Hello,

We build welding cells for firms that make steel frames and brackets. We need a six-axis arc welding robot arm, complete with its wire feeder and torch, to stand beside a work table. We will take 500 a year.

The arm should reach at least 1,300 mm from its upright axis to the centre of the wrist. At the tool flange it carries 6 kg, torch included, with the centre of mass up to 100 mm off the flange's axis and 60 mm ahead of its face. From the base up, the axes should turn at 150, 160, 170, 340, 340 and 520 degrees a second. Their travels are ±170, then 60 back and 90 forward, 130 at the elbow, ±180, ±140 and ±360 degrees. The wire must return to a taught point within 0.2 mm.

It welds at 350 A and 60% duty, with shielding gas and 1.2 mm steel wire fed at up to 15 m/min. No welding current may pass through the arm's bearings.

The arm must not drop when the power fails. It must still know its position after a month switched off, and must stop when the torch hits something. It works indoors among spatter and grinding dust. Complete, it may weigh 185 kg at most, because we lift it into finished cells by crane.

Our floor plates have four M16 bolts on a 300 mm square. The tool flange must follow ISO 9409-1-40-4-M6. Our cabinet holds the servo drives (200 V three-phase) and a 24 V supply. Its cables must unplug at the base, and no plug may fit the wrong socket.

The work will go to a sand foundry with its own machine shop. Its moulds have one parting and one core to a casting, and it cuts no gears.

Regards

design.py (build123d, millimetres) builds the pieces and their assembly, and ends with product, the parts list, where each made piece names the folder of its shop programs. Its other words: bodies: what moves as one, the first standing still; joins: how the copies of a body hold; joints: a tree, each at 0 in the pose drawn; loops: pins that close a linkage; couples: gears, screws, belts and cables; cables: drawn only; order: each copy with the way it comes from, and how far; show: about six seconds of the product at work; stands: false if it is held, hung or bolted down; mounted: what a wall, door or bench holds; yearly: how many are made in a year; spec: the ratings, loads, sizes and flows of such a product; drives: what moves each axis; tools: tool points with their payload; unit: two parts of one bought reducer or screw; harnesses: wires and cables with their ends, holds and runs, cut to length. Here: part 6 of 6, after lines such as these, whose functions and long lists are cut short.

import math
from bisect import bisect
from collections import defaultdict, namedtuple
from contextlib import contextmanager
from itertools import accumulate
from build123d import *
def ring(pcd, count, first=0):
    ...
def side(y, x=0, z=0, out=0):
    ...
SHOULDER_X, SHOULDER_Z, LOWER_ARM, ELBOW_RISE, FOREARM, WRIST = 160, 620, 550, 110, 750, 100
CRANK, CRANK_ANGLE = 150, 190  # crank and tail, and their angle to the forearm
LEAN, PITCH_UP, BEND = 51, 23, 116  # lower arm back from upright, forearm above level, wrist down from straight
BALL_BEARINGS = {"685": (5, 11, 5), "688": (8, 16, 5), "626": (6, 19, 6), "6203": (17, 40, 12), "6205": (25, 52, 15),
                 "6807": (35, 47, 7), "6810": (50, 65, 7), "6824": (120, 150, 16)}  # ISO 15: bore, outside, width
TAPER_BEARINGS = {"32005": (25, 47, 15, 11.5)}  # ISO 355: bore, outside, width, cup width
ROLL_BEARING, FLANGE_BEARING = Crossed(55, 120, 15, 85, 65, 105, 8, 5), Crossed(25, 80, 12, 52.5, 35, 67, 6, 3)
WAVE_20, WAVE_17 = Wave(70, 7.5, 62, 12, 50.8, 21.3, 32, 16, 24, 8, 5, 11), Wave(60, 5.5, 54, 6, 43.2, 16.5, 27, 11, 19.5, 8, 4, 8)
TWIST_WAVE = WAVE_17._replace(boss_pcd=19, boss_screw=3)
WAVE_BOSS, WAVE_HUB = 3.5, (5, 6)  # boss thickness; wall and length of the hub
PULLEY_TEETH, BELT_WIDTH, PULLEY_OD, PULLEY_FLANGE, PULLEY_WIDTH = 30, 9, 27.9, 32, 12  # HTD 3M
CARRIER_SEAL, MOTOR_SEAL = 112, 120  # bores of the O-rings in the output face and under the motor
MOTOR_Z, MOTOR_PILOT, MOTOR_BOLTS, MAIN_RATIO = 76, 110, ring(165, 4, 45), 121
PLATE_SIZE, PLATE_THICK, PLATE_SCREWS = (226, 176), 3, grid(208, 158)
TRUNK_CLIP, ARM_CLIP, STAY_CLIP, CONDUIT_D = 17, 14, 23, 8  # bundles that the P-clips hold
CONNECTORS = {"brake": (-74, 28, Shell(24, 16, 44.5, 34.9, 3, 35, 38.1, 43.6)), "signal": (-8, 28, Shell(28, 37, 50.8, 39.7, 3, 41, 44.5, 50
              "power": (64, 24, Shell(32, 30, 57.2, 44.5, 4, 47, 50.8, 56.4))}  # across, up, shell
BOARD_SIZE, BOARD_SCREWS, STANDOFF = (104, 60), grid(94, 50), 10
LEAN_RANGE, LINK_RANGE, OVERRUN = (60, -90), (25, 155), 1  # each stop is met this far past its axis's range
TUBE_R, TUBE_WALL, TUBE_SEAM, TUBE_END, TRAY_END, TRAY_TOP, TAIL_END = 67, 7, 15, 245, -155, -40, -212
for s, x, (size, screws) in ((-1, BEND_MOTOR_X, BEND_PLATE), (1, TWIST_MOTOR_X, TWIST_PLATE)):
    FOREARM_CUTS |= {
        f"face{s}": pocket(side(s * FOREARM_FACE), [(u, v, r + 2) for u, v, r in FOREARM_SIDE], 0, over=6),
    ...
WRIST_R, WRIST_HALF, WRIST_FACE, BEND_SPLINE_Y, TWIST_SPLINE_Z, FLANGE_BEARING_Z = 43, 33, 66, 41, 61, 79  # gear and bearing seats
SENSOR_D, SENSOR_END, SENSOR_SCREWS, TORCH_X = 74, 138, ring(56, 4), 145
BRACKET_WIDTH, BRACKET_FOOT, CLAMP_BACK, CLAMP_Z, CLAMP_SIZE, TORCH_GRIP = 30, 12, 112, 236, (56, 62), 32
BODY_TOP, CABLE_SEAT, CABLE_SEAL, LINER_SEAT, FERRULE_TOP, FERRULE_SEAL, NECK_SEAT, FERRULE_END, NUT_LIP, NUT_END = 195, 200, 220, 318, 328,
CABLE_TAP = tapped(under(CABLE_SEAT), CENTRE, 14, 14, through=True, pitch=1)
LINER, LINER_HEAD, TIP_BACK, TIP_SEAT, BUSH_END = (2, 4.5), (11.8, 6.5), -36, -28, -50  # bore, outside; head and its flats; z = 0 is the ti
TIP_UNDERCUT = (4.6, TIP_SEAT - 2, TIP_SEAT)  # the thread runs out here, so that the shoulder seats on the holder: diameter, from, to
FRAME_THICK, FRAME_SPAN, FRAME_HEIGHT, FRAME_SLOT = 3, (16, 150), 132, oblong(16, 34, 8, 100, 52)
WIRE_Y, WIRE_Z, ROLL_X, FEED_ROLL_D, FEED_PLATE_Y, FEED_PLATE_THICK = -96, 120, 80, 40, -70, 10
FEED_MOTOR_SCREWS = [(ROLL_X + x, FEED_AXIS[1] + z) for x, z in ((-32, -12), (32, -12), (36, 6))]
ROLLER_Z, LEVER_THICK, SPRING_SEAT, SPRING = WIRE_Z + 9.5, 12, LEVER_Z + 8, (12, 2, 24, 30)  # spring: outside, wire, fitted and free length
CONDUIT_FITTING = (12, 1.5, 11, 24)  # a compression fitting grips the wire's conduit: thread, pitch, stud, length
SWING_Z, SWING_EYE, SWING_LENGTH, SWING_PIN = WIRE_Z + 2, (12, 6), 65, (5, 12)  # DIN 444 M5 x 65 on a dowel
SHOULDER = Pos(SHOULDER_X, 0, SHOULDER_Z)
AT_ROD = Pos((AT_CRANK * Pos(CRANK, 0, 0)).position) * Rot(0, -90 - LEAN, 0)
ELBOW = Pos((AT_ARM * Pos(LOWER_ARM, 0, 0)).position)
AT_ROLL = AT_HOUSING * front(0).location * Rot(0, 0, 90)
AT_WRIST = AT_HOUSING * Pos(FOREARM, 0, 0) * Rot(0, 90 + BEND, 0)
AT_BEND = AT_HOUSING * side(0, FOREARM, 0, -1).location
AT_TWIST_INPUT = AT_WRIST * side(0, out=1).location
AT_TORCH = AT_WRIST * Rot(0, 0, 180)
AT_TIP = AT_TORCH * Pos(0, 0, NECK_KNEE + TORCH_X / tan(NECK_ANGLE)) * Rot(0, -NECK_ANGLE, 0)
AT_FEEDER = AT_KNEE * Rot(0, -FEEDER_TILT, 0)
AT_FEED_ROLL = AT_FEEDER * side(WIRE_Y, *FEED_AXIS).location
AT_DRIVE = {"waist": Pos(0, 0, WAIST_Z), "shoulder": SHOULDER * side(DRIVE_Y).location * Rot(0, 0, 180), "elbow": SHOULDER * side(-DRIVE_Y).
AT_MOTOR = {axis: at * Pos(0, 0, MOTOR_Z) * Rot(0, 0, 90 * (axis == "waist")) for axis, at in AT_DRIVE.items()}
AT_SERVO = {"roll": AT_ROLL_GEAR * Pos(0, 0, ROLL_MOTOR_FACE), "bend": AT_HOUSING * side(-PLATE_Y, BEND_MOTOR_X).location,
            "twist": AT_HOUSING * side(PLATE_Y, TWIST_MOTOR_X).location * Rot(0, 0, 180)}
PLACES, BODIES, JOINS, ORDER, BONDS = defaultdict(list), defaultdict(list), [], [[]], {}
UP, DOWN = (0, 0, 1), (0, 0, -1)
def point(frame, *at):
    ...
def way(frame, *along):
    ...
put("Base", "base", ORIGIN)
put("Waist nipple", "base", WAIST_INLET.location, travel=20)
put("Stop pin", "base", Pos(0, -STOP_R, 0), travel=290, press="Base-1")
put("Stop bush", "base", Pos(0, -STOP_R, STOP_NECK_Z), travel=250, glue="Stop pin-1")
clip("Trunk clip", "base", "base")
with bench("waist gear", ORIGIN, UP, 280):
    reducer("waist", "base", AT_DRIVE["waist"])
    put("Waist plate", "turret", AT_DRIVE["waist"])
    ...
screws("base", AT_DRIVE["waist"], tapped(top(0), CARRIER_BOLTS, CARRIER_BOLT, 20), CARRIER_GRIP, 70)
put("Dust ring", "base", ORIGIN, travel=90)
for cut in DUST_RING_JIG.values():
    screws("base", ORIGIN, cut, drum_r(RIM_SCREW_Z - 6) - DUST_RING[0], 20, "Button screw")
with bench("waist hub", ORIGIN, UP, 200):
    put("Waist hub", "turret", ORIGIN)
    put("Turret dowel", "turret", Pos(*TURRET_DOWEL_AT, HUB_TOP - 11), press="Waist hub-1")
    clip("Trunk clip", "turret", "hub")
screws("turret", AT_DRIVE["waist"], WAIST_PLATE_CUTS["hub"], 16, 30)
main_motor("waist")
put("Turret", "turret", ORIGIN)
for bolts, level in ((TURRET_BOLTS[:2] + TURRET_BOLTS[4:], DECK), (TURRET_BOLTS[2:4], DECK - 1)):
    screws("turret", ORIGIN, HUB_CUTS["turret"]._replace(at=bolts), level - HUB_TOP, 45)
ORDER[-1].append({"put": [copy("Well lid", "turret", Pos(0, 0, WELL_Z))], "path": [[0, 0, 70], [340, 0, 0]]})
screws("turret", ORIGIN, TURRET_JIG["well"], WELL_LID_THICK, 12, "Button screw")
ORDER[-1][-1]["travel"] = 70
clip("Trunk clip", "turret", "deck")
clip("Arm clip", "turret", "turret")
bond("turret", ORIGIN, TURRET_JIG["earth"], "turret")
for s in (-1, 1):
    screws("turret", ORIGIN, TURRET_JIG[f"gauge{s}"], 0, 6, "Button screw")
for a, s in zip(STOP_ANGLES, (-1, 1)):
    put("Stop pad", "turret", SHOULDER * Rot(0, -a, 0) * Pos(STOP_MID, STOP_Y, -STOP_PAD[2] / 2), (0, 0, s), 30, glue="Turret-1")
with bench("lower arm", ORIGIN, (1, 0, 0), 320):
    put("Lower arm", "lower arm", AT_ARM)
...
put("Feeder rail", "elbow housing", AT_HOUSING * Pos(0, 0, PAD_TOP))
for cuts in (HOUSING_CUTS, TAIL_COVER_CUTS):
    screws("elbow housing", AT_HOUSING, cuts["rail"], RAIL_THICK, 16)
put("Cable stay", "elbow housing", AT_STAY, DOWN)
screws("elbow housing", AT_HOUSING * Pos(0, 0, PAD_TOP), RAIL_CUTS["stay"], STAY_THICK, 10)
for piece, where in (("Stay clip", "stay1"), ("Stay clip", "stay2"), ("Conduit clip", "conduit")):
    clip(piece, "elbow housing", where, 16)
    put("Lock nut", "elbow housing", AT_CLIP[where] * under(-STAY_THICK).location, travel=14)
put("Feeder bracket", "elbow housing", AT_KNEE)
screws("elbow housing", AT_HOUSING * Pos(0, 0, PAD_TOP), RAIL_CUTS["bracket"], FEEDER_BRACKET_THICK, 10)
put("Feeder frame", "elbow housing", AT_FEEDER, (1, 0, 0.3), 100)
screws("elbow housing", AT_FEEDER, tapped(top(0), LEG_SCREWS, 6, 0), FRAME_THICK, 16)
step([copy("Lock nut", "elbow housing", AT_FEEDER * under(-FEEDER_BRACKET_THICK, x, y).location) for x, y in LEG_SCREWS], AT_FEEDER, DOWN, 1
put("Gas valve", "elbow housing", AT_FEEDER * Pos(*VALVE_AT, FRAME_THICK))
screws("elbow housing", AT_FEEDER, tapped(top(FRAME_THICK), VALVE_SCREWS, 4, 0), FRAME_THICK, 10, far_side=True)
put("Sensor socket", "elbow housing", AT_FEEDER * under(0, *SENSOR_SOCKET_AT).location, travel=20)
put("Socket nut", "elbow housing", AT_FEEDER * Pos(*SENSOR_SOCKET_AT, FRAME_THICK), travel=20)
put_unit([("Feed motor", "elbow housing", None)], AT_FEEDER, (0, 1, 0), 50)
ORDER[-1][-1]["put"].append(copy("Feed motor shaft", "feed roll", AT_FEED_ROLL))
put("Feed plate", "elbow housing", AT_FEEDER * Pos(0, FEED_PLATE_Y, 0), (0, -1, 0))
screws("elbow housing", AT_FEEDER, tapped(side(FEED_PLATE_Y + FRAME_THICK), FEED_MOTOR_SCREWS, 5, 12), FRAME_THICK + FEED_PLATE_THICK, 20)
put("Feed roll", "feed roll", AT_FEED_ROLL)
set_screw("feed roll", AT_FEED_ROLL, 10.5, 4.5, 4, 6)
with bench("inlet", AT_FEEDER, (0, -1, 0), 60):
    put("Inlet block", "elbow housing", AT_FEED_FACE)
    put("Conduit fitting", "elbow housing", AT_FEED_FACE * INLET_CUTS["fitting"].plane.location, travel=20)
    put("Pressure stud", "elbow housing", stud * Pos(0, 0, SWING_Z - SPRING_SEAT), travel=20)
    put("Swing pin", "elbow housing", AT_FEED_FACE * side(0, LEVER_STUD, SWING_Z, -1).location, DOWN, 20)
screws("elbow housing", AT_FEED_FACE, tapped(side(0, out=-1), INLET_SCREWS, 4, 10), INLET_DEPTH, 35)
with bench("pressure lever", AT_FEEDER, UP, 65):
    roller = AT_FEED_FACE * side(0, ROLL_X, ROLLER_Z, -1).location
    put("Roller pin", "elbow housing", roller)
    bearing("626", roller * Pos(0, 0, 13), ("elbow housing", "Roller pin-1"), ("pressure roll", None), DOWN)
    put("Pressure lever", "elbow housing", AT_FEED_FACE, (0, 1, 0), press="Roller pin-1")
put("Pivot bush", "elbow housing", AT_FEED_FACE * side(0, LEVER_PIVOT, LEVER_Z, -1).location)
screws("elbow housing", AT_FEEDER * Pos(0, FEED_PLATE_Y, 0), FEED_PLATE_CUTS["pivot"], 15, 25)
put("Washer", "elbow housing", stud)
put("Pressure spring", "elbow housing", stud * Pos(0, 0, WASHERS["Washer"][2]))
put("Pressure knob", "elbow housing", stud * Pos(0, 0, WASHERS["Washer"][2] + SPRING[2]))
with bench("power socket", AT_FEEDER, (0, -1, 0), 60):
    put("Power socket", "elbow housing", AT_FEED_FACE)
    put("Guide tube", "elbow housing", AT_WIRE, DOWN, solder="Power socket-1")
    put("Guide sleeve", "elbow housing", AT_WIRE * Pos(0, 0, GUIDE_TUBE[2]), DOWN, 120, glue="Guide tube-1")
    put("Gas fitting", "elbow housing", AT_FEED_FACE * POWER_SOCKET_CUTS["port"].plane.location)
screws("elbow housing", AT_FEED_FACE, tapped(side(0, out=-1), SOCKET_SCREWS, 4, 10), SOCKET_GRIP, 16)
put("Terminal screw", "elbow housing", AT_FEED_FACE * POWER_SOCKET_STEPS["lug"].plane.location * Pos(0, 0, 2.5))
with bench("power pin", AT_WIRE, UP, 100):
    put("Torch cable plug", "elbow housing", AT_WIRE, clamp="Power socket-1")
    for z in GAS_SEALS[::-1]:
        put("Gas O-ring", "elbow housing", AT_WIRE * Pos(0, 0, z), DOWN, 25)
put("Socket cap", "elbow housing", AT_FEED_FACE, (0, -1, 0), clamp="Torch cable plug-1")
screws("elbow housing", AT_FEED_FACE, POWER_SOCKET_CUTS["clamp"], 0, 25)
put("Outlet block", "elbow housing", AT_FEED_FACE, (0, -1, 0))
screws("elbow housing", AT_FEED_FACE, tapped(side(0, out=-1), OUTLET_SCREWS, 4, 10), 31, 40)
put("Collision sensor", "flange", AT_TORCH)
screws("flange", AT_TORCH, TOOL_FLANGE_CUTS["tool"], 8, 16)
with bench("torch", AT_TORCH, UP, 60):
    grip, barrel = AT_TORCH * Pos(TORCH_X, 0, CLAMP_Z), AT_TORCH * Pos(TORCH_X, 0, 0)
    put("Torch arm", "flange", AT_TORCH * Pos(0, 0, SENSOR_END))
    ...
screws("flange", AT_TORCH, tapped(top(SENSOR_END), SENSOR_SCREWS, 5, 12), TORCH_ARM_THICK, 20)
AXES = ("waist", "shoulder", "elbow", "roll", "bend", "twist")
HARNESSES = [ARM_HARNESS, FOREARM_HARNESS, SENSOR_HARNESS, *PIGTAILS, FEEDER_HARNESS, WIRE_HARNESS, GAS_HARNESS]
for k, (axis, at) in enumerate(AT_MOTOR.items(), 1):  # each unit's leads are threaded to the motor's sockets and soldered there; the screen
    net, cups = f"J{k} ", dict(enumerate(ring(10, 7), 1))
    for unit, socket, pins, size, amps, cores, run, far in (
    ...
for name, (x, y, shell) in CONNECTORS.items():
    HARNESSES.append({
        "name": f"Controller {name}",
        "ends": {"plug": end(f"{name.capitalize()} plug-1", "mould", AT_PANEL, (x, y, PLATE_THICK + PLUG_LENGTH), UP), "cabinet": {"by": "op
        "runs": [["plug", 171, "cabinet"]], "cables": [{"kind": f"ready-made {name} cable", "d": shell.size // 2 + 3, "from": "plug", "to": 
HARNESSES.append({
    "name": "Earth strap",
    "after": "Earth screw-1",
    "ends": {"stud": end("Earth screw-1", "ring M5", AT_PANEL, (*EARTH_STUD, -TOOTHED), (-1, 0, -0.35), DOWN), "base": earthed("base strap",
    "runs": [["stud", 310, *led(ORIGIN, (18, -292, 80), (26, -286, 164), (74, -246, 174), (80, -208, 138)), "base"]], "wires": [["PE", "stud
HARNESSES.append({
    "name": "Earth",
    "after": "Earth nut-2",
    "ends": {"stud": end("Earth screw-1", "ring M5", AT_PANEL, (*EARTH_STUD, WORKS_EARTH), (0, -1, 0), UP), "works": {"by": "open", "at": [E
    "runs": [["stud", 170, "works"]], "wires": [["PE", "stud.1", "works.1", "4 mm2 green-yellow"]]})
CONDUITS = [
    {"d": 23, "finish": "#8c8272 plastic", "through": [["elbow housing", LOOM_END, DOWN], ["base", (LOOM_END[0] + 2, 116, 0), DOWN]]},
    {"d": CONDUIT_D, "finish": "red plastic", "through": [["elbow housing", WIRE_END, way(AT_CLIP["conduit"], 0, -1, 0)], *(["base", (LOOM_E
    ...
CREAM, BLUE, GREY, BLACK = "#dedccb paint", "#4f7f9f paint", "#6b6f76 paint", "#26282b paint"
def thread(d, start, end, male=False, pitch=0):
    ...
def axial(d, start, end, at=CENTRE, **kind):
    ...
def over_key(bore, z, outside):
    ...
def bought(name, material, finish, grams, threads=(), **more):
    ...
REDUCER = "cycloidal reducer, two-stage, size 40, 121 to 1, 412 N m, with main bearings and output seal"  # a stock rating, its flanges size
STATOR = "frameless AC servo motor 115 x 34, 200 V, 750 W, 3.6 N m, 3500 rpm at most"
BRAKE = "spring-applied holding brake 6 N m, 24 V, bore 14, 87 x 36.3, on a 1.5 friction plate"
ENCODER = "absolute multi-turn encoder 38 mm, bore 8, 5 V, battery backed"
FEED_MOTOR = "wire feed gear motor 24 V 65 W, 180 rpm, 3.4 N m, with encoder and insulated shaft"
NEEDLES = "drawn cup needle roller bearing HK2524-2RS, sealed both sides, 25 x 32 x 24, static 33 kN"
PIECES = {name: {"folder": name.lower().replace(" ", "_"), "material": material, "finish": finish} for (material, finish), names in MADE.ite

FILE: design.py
PIECES["Contact tip"]["threads"] = axial(6, TIP_UNDERCUT[1], TIP_BACK, male=True)
PIECES["Tip holder"]["threads"] = axial(6, -28, -38) + axial(12, -50, -76, male=True, pitch=1)
PIECES["Torch body"]["threads"] = axial(35, 316, 302, male=True, pitch=1.5)
PIECES["Neck nut"]["threads"] = axial(35, 300, 319, pitch=1.5)
PIECES["Torch conductor"]["threads"] = axial(14, CABLE_SEAT, CABLE_SEAT + CABLE_TAP.depth, pitch=1)
PIECES["Nozzle"]["threads"] = axial(18, -69, -48, pitch=1)
PIECES |= {name: {"bought": f"{standard} {name.split()[-1]}", "finish": "blackened steel"} for kind, standard in (("Screw", "ISO4762"), ("Button screw", "ISO7380"), ("Set screw", "ISO4026"))
           for name in PLACES if name.startswith(kind + " M")}
PIECES |= {name: {"bought": f"ORING {name.split()[-1]}"} for name in PLACES if name.startswith("O-ring ")}
for size, grams in {"685": 2, "688": 4, "626": 8, "6203": 65, "6205": 128, "6807": 30, "6810": 52, "6824": 540, "32005": 110}.items():
    kind, sizes = ("sealed ball bearing", BALL_BEARINGS[size]) if size in BALL_BEARINGS else ("tapered roller bearing with cage, size", TAPER_BEARINGS[size][:3])
    PIECES |= {f"Bearing {size} {part}": bought(f"{kind} {size}, " + " x ".join(map(str, sizes)), "bearing steel 100Cr6", "ground steel", share * grams) for part, share in (("inner", 0.62), ("outer", 0.38))}

# Diameters and ratings are those of stock sets; the size 17 cups are shorter and drilled to order
for axis, size, name, grams in (("Roll", WAVE_20, "size 20 cup set with rigid keyed hub, 80 to 1, 34 N m", 280), ("Bend", WAVE_17, "short cup component set 17, 80 to 1, 22 N m", 130),
                                ("Twist", TWIST_WAVE, "short cup component set 17, 50 to 1, 16 N m", 130)):
    name = "strain wave reducer, " + name
    PIECES |= {f"{axis} circular spline": bought(name, "cast iron", "grey steel", 0.5 * grams), f"{axis} flexspline": bought(name, "alloy steel", "bright steel", 0.2 * grams),
               f"{axis} wave generator": bought(name, "bearing steel", "bright steel", 0.3 * grams, over_key(size.shaft, -WAVE_HUB[1] / 2, size.shaft / 2 + WAVE_HUB[0]))}
for axis, name, grams in (("Roll", "200 W, 0.64 N m, 60 square, keyed shaft 11 x 30", 1400), ("Bend", "200 W, 0.64 N m, 60 square, keyed shaft 11 x 18", 1400), ("Twist", "100 W, 0.32 N m, 40 square, keyed shaft 8 x 18", 700)):
    name = f"AC servo motor 200 V {name}, with shaft seal, 24 V brake and absolute encoder"
    PIECES |= {f"{axis} servo": bought(name, "aluminium", BLACK, 0.8 * grams), f"{axis} servo shaft": bought(name, "steel", "steel", 0.2 * grams)}
for kind, (_, _, shell) in CONNECTORS.items():
    name, unef = f"shell {shell.size}, {shell.contacts} contacts", round(25.4 / 18, 2)
    PIECES |= {f"{kind.capitalize()} receptacle": bought(f"MIL-C-5015 box receptacle, {name}" + ", with a screen ring" * (kind == "signal"), "aluminium", "#77736a paint", 3 * shell.size, axial(shell.thread, 22, 8, male=True, pitch=unef)),
               f"{kind.capitalize()} plug": bought(f"MIL-C-5015 straight plug with cable clamp, {name}", "aluminium", "#77736a paint", 9 * shell.size, axial(shell.thread, 9, 22, pitch=unef))}
PIECES |= {
    "Reducer case": bought(REDUCER, "alloy steel", "grey steel", 2700),
    "Reducer carrier": bought(REDUCER, "alloy steel", "bright steel", 4900),
    "Input gear": bought(REDUCER, "alloy steel", "blackened steel", 200),
    "O-ring": bought("O-ring 141 x 2, NBR", "rubber NBR", "black rubber", 2),
    "Carrier O-ring": {"bought": f"ORING {CARRIER_SEAL}x2"},
    "Motor O-ring": {"bought": f"ORING {MOTOR_SEAL}x2"},
    "Gas O-ring": bought("O-ring 9.5 x 1.5, FKM", "rubber FKM", "black rubber", 0.1),
    "Elbow shim": bought("shim ring 25 x 35 x 0.5, steel, DIN 988", "steel", "steel", 1.8),
    "Stator": bought(STATOR, "laminated silicon steel", "steel", 1550),
    "End winding": bought(STATOR, "copper, potted", "copper", 250),
    "Magnet rotor": bought(STATOR, "steel ring with neodymium magnets", "nickel", 760),
    "Brake body": bought(BRAKE, "mild steel S235", "zinc steel", 1000),
    "Brake disc": bought(BRAKE, "steel hub, aluminium disc with linings", "black linings", 80),
    "Encoder body": bought(ENCODER, "PBT-GF30", "black plastic", 50),
    "Encoder disc": bought(ENCODER, "stainless steel", "steel", 25, [thread(3, (0, 4, 7), (0, 7.5, 7))]),
    "Shaft seal": bought("rotary shaft seal 25 x 40 x 7, type A, nbr", "rubber", "black rubber", 12),
    "Motor socket": bought("M17 power panel socket, 6 contacts and earth, 630 V 14 A, thread M16 x 1.5", "brass", "nickel", 25, axial(16, 0, -8, male=True, pitch=1.5) + axial(17, 14, 5, male=True, pitch=1)),
    "Encoder socket": bought("M12 screened panel socket, 8 contacts, thread M16 x 1.5", "brass", "nickel", 18, axial(16, 0, -8, male=True, pitch=1.5) + axial(12, 14, 5, male=True, pitch=1)),
    "Motor plug": bought("M17 angled power plug, 6 contacts and earth, 630 V 14 A", "zinc", BLACK, 55, axial(17, 6, 14, pitch=1)),
    "Encoder plug": bought("M12 screened angled plug, 8 contacts, with an all-round screen clamp", "zinc", BLACK, 32, axial(12, 6, 14, pitch=1)),
    "Wave washer": bought("wave spring washer for bearing 6203, 39.6 x 33.2 x 0.5, 70 N", "spring steel", "steel", 1.4, flexible=True),
    "Toothed washer": bought("serrated lock washer DIN 6798 A 5.3", "spring steel", "zinc steel", 0.25),
    "Stator pin": {"bought": "ISO2338 6x16"},
    "Turret dowel": {"bought": "ISO2338 8x20"},
    "Stop bush": bought("urethane buffer bush 24 x 18 x 30, 95 Shore A", "rubber", "black rubber", 7),
    "Stop pad": bought("urethane buffer block 25 x 30 x 30, 95 Shore A", "rubber", "black rubber", 26),
    "Needle cup": bought(NEEDLES, "bearing steel 100Cr6", "steel", 20),
    "Needle cage": bought(NEEDLES, "bearing steel 100Cr6", "ground steel", 27),
    "Circlip": bought("shaft circlip DIN 471 25 x 1.2, groove 23.9 x 1.3", "spring steel", "blackened steel", 1.8, flexible=True),
    "Sealing ring": bought("Nilos sealing ring 32005 X AV", "steel", "zinc steel", 4),
    "Roll bearing outer": bought("sealed bolted crossed roller bearing 55 x 120 x 15, static 29.5 kN", "bearing steel 100Cr6", "ground steel", 600),
    "Roll bearing inner": bought("sealed bolted crossed roller bearing 55 x 120 x 15, static 29.5 kN", "bearing steel 100Cr6", "ground steel", 400, axial(5, 15, 0, ring(ROLL_BEARING.inner_pcd, 8))),
    "Flange bearing outer": bought("sealed bolted crossed roller bearing RU52 UU, 25 x 80 x 12", "bearing steel 100Cr6", "blackened steel", 240),
    "Flange bearing inner": bought("sealed bolted crossed roller bearing RU52 UU, 25 x 80 x 12", "bearing steel 100Cr6", "ground steel", 160),
    "Pulley": bought("timing pulley HTD 3M, 30 teeth, 9 mm belt, bore 8 with keyway, no hub", "aluminium 6061", "aluminium", 18, over_key(8, PULLEY_WIDTH / 2, 12.5)),
    "Motor pulley": bought("timing pulley HTD 3M, 30 teeth, 9 mm belt, bore 11 with keyway, no hub", "aluminium 6061", "aluminium", 17, over_key(11, PULLEY_WIDTH / 2, 12.5)),
    "Bend belt": bought("timing belt HTD 3M, 9 wide, endless, 720 long, 240 teeth", "rubber", "black rubber", 14, flexible=True),
    "Twist belt": bought("timing belt HTD 3M, 9 wide, endless, 510 long, 170 teeth", "rubber", "black rubber", 10, flexible=True),
    "Mitre gear": bought("mitre bevel gear, module 1, 20 teeth, bore 8, teeth hardened, hub cross-drilled 2.5", "steel C45", "blackened steel", 18),
    "Spring pin": bought("slotted spring pin ISO 8752 2.5 x 16", "spring steel", "blackened steel", 0.4),
    "Key 3x10": bought("parallel key DIN 6885 A 3 x 3 x 10", "steel C45", "steel", 0.7),
    "Key 4x10": bought("parallel key DIN 6885 A 4 x 4 x 10", "steel C45", "steel", 1.2),
    "Bend seal": bought("rotary shaft seal 8 x 12 x 3, type G, nbr", "rubber", "black rubber", 0.4),
    "Twist seal": bought("rotary shaft seal 10 x 16 x 4, type A, nbr", "rubber", "black rubber", 1),
    "Gear key": bought("parallel key DIN 6885 A 6 x 6 x 20", "steel C45", "steel", 5),
    "Brake key": bought("parallel key DIN 6885 A 5 x 5 x 14", "steel C45", "steel", 2.5),
    "Lock nut": {"bought": "ISO7040 M6"},
    "Earth nut": {"bought": "ISO4032 M5"},
    "Swing pin": {"bought": "ISO2338 5x12"},
    "Washer": {"bought": "ISO7089 M6"},
    "Dowel": {"bought": "ISO2338 6x12"},
    "Pressure stud": bought("swing bolt DIN 444 B M5 x 65", "steel", "zinc steel", 13, axial(5, SWING_LENGTH, SWING_LENGTH - 22, male=True)),
    "Earth screw": {"bought": "ISO4762 M5x20"},
    "Terminal screw": {"bought": "ISO4762 M8x12"},
    "Standoff": bought("hexagon standoff M3 x 10, male and female", "brass", "nickel", 2, axial(3, 0, -PLATE_THICK, male=True) + axial(3, STANDOFF, 3)),
    "Trunk clip": bought(f"cushioned cable clip for a {TRUNK_CLIP} mm bundle, M6", "zinc steel", "zinc steel", 15),
    "Arm clip": bought(f"cushioned cable clip for a {ARM_CLIP} mm bundle, M6", "zinc steel", "zinc steel", 11),
    "Stay clip": bought(f"cushioned cable clip for a {STAY_CLIP} mm bundle, M6", "zinc steel", "zinc steel", 20),
    "Conduit clip": bought(f"cushioned cable clip for an {CONDUIT_D} mm conduit, M6", "zinc steel", "zinc steel", 9),
    "Conduit fitting": bought("straight compression fitting for 8 mm tube, M12 x 1.5, polyamide", "PA6-GF30", "black plastic", 7, axial(12, 0, -CONDUIT_FITTING[2], male=True, pitch=CONDUIT_FITTING[1])),
    "Guide sleeve": bought("adhesive-lined heat-shrink sleeve 12 to 4, 600 V, 125 C", "polyolefin", "black plastic", 2.5),
    "Grommet": bought("rubber grommet 9 x 4.5 x 6", "rubber", "black rubber", 1),
    "Lead grommet": bought("slit rubber grommet 18 x 13 x 6", "rubber", "black rubber", 2),
    "Strain relief": bought("rubber strain-relief grommet 9 x 6 for a 3.5 mm cable", "rubber", "black rubber", 1),
    "Link buffer": bought("urethane stop buffer 25 x 8, stud M6", "rubber", "black rubber", 9, axial(6, 0, -8, male=True)),
    "Grease nipple": bought("grease nipple DIN 71412 A M6", "steel", "zinc steel", 3, axial(6, 0, -5, male=True)),
    "Waist nipple": bought("grease nipple DIN 71412 A M10 x 1", "steel", "zinc steel", 7, axial(10, 0, -5, male=True, pitch=1)),
    "Gas fitting": bought("hose nipple 6 mm, M8", "brass", "nickel", 9, axial(8, 0, -7, male=True)),
    "Gas valve": bought("solenoid gas valve 2/2, 24 V 5 W, for 6 mm hose", "brass", GREY, 160, axial(4, 0, 8, [(0, -10), (0, 10)])),
    "Sensor socket": bought("M12 bulkhead socket, 4 contacts", "brass", "nickel", 18, axial(12, 0, -10, male=True, pitch=1)),
    "Socket nut": bought("lock nut M12 x 1", "brass", "nickel", 3, axial(12, 0, 3, pitch=1)),
    "Feed motor": bought(FEED_MOTOR, "aluminium", "#7d8086 paint", 1900, [thread(5, (x, FEED_PLATE_Y + FRAME_THICK, z), (x, FEED_PLATE_Y + FRAME_THICK + 12, z)) for x, z in FEED_MOTOR_SCREWS]),
    "Feed motor shaft": bought(FEED_MOTOR, "steel", "steel", 100),
    "Collision sensor": bought("torch collision sensor, sprung, with break contact 24 V, for ISO 9409-1-40-4-M6", "aluminium", "#c9c6ba paint", 520, axial(5, SENSOR_END, SENSOR_END - 12, SENSOR_SCREWS)),
    "Torch key": {"bought": "ISO2338 6x20"},
    "Neck pin": {"bought": "ISO2338 3x10"},
    "Neck sleeve": bought("silicone insulating sleeve 16 x 20, 250 C", "silicone", "#4a4d52 plastic", 21),
    "Neck liner": bought("MIG neck liner with nipple, steel spiral 2.0 x 4.5, for 1.0 to 1.2 wire", "spring steel", "steel", 24, flexible=True),
    "Nozzle bush": bought("MIG nozzle insulator 350 A, glass-mica between brass threads, 500 C", "glass-mica and brass", "#3a3b3e plastic", 24,
                          axial(12, -75, BUSH_END, pitch=1) + axial(18, BUSH_END, -70, male=True, pitch=1)),
    "Gas diffuser": bought("MIG gas diffuser 350 A, ceramic", "ceramic", "white ceramic", 4),
    "Lead coupling": bought("in-line coupling, 2 contacts, 14 x 70", "brass in PA6", "#e4dcc4 plastic", 12),
    "Coupling tie": bought("cable tie 4.8 x 200, nylon, 220 N", "pa66", "white plastic", 1.45, flexible=True),
    "Guard tie": bought("cable tie 4.8 x 200, nylon, 220 N", "pa66", "white plastic", 0.9, flexible=True),
    "Torch cable boot": bought("torch end fitting of a coaxial MIG cable 350 A, with liner and bend guard", "brass in PVC", "#4a4f57 plastic", 380, axial(14, 212, CABLE_SEAT + 2, male=True, pitch=1)),
    "Torch cable plug": bought("feeder end fitting of a coaxial MIG cable 350 A", "brass in PVC", "#3a3d42 plastic", 110)}


def hinge(name, on, moves, frame, axis=UP, travel=None):
    return {"name": name, "type": "hinge", "on": on, "moves": moves, "at": point(frame, 0, 0, 0), "axis": way(frame, *axis), **({"range": travel} if travel else {})}


def drive(joint, by, rated, peak, speed, other=None):
    return {"joint": joint, "by": by, "rated": rated, "peak": peak, "speed": speed, "brake": True, **({"with": other} if other else {})}


ACROSS = (0, 1, 0)
LINK_ANGLE = PITCH_UP + CRANK_ANGLE - 90 - LEAN  # between crank and lower arm; it stays 25 degrees from flat
WELD_PROGRAM = [  # six axes and feed roll, seconds, arc on: reach out, weld a 600 mm seam on the table, lift off, go home
    ((-30, 45, -42, 25, -40, 30, 0), 1.1, False), ((-18, 44, 15, 7, -93, 14, 0), 0.9, False),
    ((-6, 35, 25, 3, -101, 6, -720), 0.9, True), ((6, 35, 25, -3, -101, -6, -1440), 0.9, True), ((18, 44, 15, -7, -93, -14, -2160), 0.9, True),
    ((22, 30, 5, -25, -70, -30, -2160), 0.5, False), ((0, 0, 0, 0, 0, 0, -2160), 1, False)]

product = {
    "name": "Six-axis arc welding robot",
    "yearly": 500,
    "pieces": PIECES,
    "bodies": dict(BODIES),
    "joins": JOINS,  # keys, dowel and shaft seals are pressed by their standard oversize but drawn at nominal size
    "joints": [  # ranges of the bare arm; the controller keeps the torch off the links and within its cable's slack, and a fence guards the crank
        hinge("waist", "base", "turret", AT_DRIVE["waist"] * Pos(0, 0, 30), UP, [90 - 170, 90 + 170]),
        hinge("shoulder", "turret", "lower arm", SHOULDER, ACROSS, [LEAN - a for a in LEAN_RANGE]),
        hinge("elbow", "lower arm", "elbow housing", ELBOW, ACROSS, [LINK_ANGLE - a for a in LINK_RANGE[::-1]]),
        hinge("roll", "elbow housing", "forearm", AT_ROLL * Pos(0, 0, TUBE_END), UP, [-180, 180]),
        hinge("bend", "forearm", "wrist", AT_WRIST, ACROSS, [-140 - BEND, 140 - BEND]),
        hinge("twist", "wrist", "flange", AT_WRIST * Pos(0, 0, FLANGE_BEARING_Z), UP, [-360, 360]),
        hinge("crank", "turret", "crank", SHOULDER, ACROSS),
        hinge("rod", "crank", "rod", AT_ROD, ACROSS),
        *[hinge(f"{axis} rotor", "turret", f"{axis} rotor", at) for axis, at in AT_MOTOR.items()],
        hinge("roll rotor", "elbow housing", "roll rotor", AT_SERVO["roll"], DOWN),
        hinge("bend input", "forearm", "bend input", AT_BEND * Pos(0, 0, 50), DOWN),
        hinge("bend rotor", "forearm", "bend rotor", AT_SERVO["bend"], DOWN),
        hinge("twist shaft", "wrist", "twist shaft", AT_WRIST * Pos(0, 0, 36)),
        hinge("twist input", "wrist", "twist input", AT_TWIST_INPUT * Pos(0, 0, 36)),
        hinge("twist rotor", "forearm", "twist rotor", AT_SERVO["twist"]),
        hinge("wire feed", "elbow housing", "feed roll", AT_FEED_ROLL),
        hinge("pressure roll", "elbow housing", "pressure roll", AT_FEEDER * side(WIRE_Y, ROLL_X, ROLLER_Z).location)],
    "loops": [{"between": ["rod", "elbow housing"], "at": point(AT_ROD, LOWER_ARM, 0, 0), "axis": ACROSS}],
    "couples": [
        {"follows": "waist rotor", "drive": "waist", "ratio": -MAIN_RATIO, "between": ["Input gear-1", "Reducer carrier-1"], "unit": True},
        {"follows": "shoulder rotor", "drive": "shoulder", "ratio": MAIN_RATIO, "between": ["Input gear-2", "Reducer carrier-2"], "unit": True},
        {"follows": "elbow rotor", "drive": "crank", "ratio": -MAIN_RATIO, "between": ["Input gear-3", "Reducer carrier-3"], "unit": True},
        {"follows": "roll rotor", "drive": "roll", "ratio": -80, "between": ["Roll wave generator-1", "Roll flexspline-1"], "unit": True},
        {"follows": "bend input", "drive": "bend", "ratio": -80, "between": ["Bend wave generator-1", "Bend flexspline-1"], "unit": True},
        {"follows": "bend rotor", "drive": "bend input", "between": ["Motor pulley-1", "Pulley-1"], "belt": "Bend belt-1"},
        {"follows": "twist shaft", "drive": "twist", "ratio": -50, "between": ["Twist wave generator-1", "Twist flexspline-1"], "unit": True},
        {"follows": "twist input", "drive": "twist shaft", "ratio": -1, "between": ["Mitre gear-2", "Mitre gear-1"]},
        {"follows": "twist rotor", "drive": "twist input", "between": ["Pulley-3", "Pulley-2"], "belt": "Twist belt-1"},  # this rotor also turns once with each turn of the bend axis
        {"follows": "pressure roll", "drive": "wire feed", "between": ["Bearing 626 outer-1", "Feed roll-1"], "friction": True}],  # in use the welding wire lies between the two
    "drives": [  # motor torque x ratio x efficiency (0.8 cycloidal, 0.7 strain wave), or the gear's own rating where that is less
        drive("waist", ["Stator-1", "Magnet rotor-1"], 345, 900, 150),
        drive("shoulder", ["Stator-2", "Magnet rotor-2"], 345, 900, 160),
        drive("elbow", ["Stator-3", "Magnet rotor-3"], 345, 900, 170, "shoulder"),
        drive("roll", ["Roll servo-1", "Roll servo shaft-1"], 34, 74, 340),
        drive("bend", ["Bend servo-1", "Bend servo shaft-1"], 22, 43, 340),
        drive("twist", ["Twist servo-1", "Twist servo shaft-1"], 10.5, 30, 520, "bend"),
        {"joint": "wire feed", "by": ["Feed motor-1", "Feed motor shaft-1"], "rated": 3.4, "peak": 7, "speed": 1080}],
    "tools": [{"on": "Tool flange-1", "at": point(AT_WRIST, 0, 0, WRIST), "payload_kg": 6}],
    "harnesses": HARNESSES,
    "cables": CONDUITS,  # these carry welding current, gas and the sensor's signal too, but are drawn without cores or a fixed length
    "order": ORDER[0],  # screws and set screws go in with threadlocker, carrier bolts, plugs and nipples with sealant; neither is listed
    "show": [{"move": dict(zip((*AXES, "wire feed"), pose)), "seconds": seconds, "steady": welding} for pose, seconds, welding in WELD_PROGRAM],
    "stands": False,
    "mounted": ["Base-1"],
    "spec": {"grams": 165000,
             "volts": 200,
             "mates": [["Tool flange-1", "PCD 40"]],
             "flows": [{"of": "argon", "bar": 1, "in": point(AT_TORCH, TORCH_X + 3.6, 0, CLAMP_Z), "out": point(AT_TIP, 6.5, 0, -8), "bore": 2}]}}  # the torch's part of the gas way
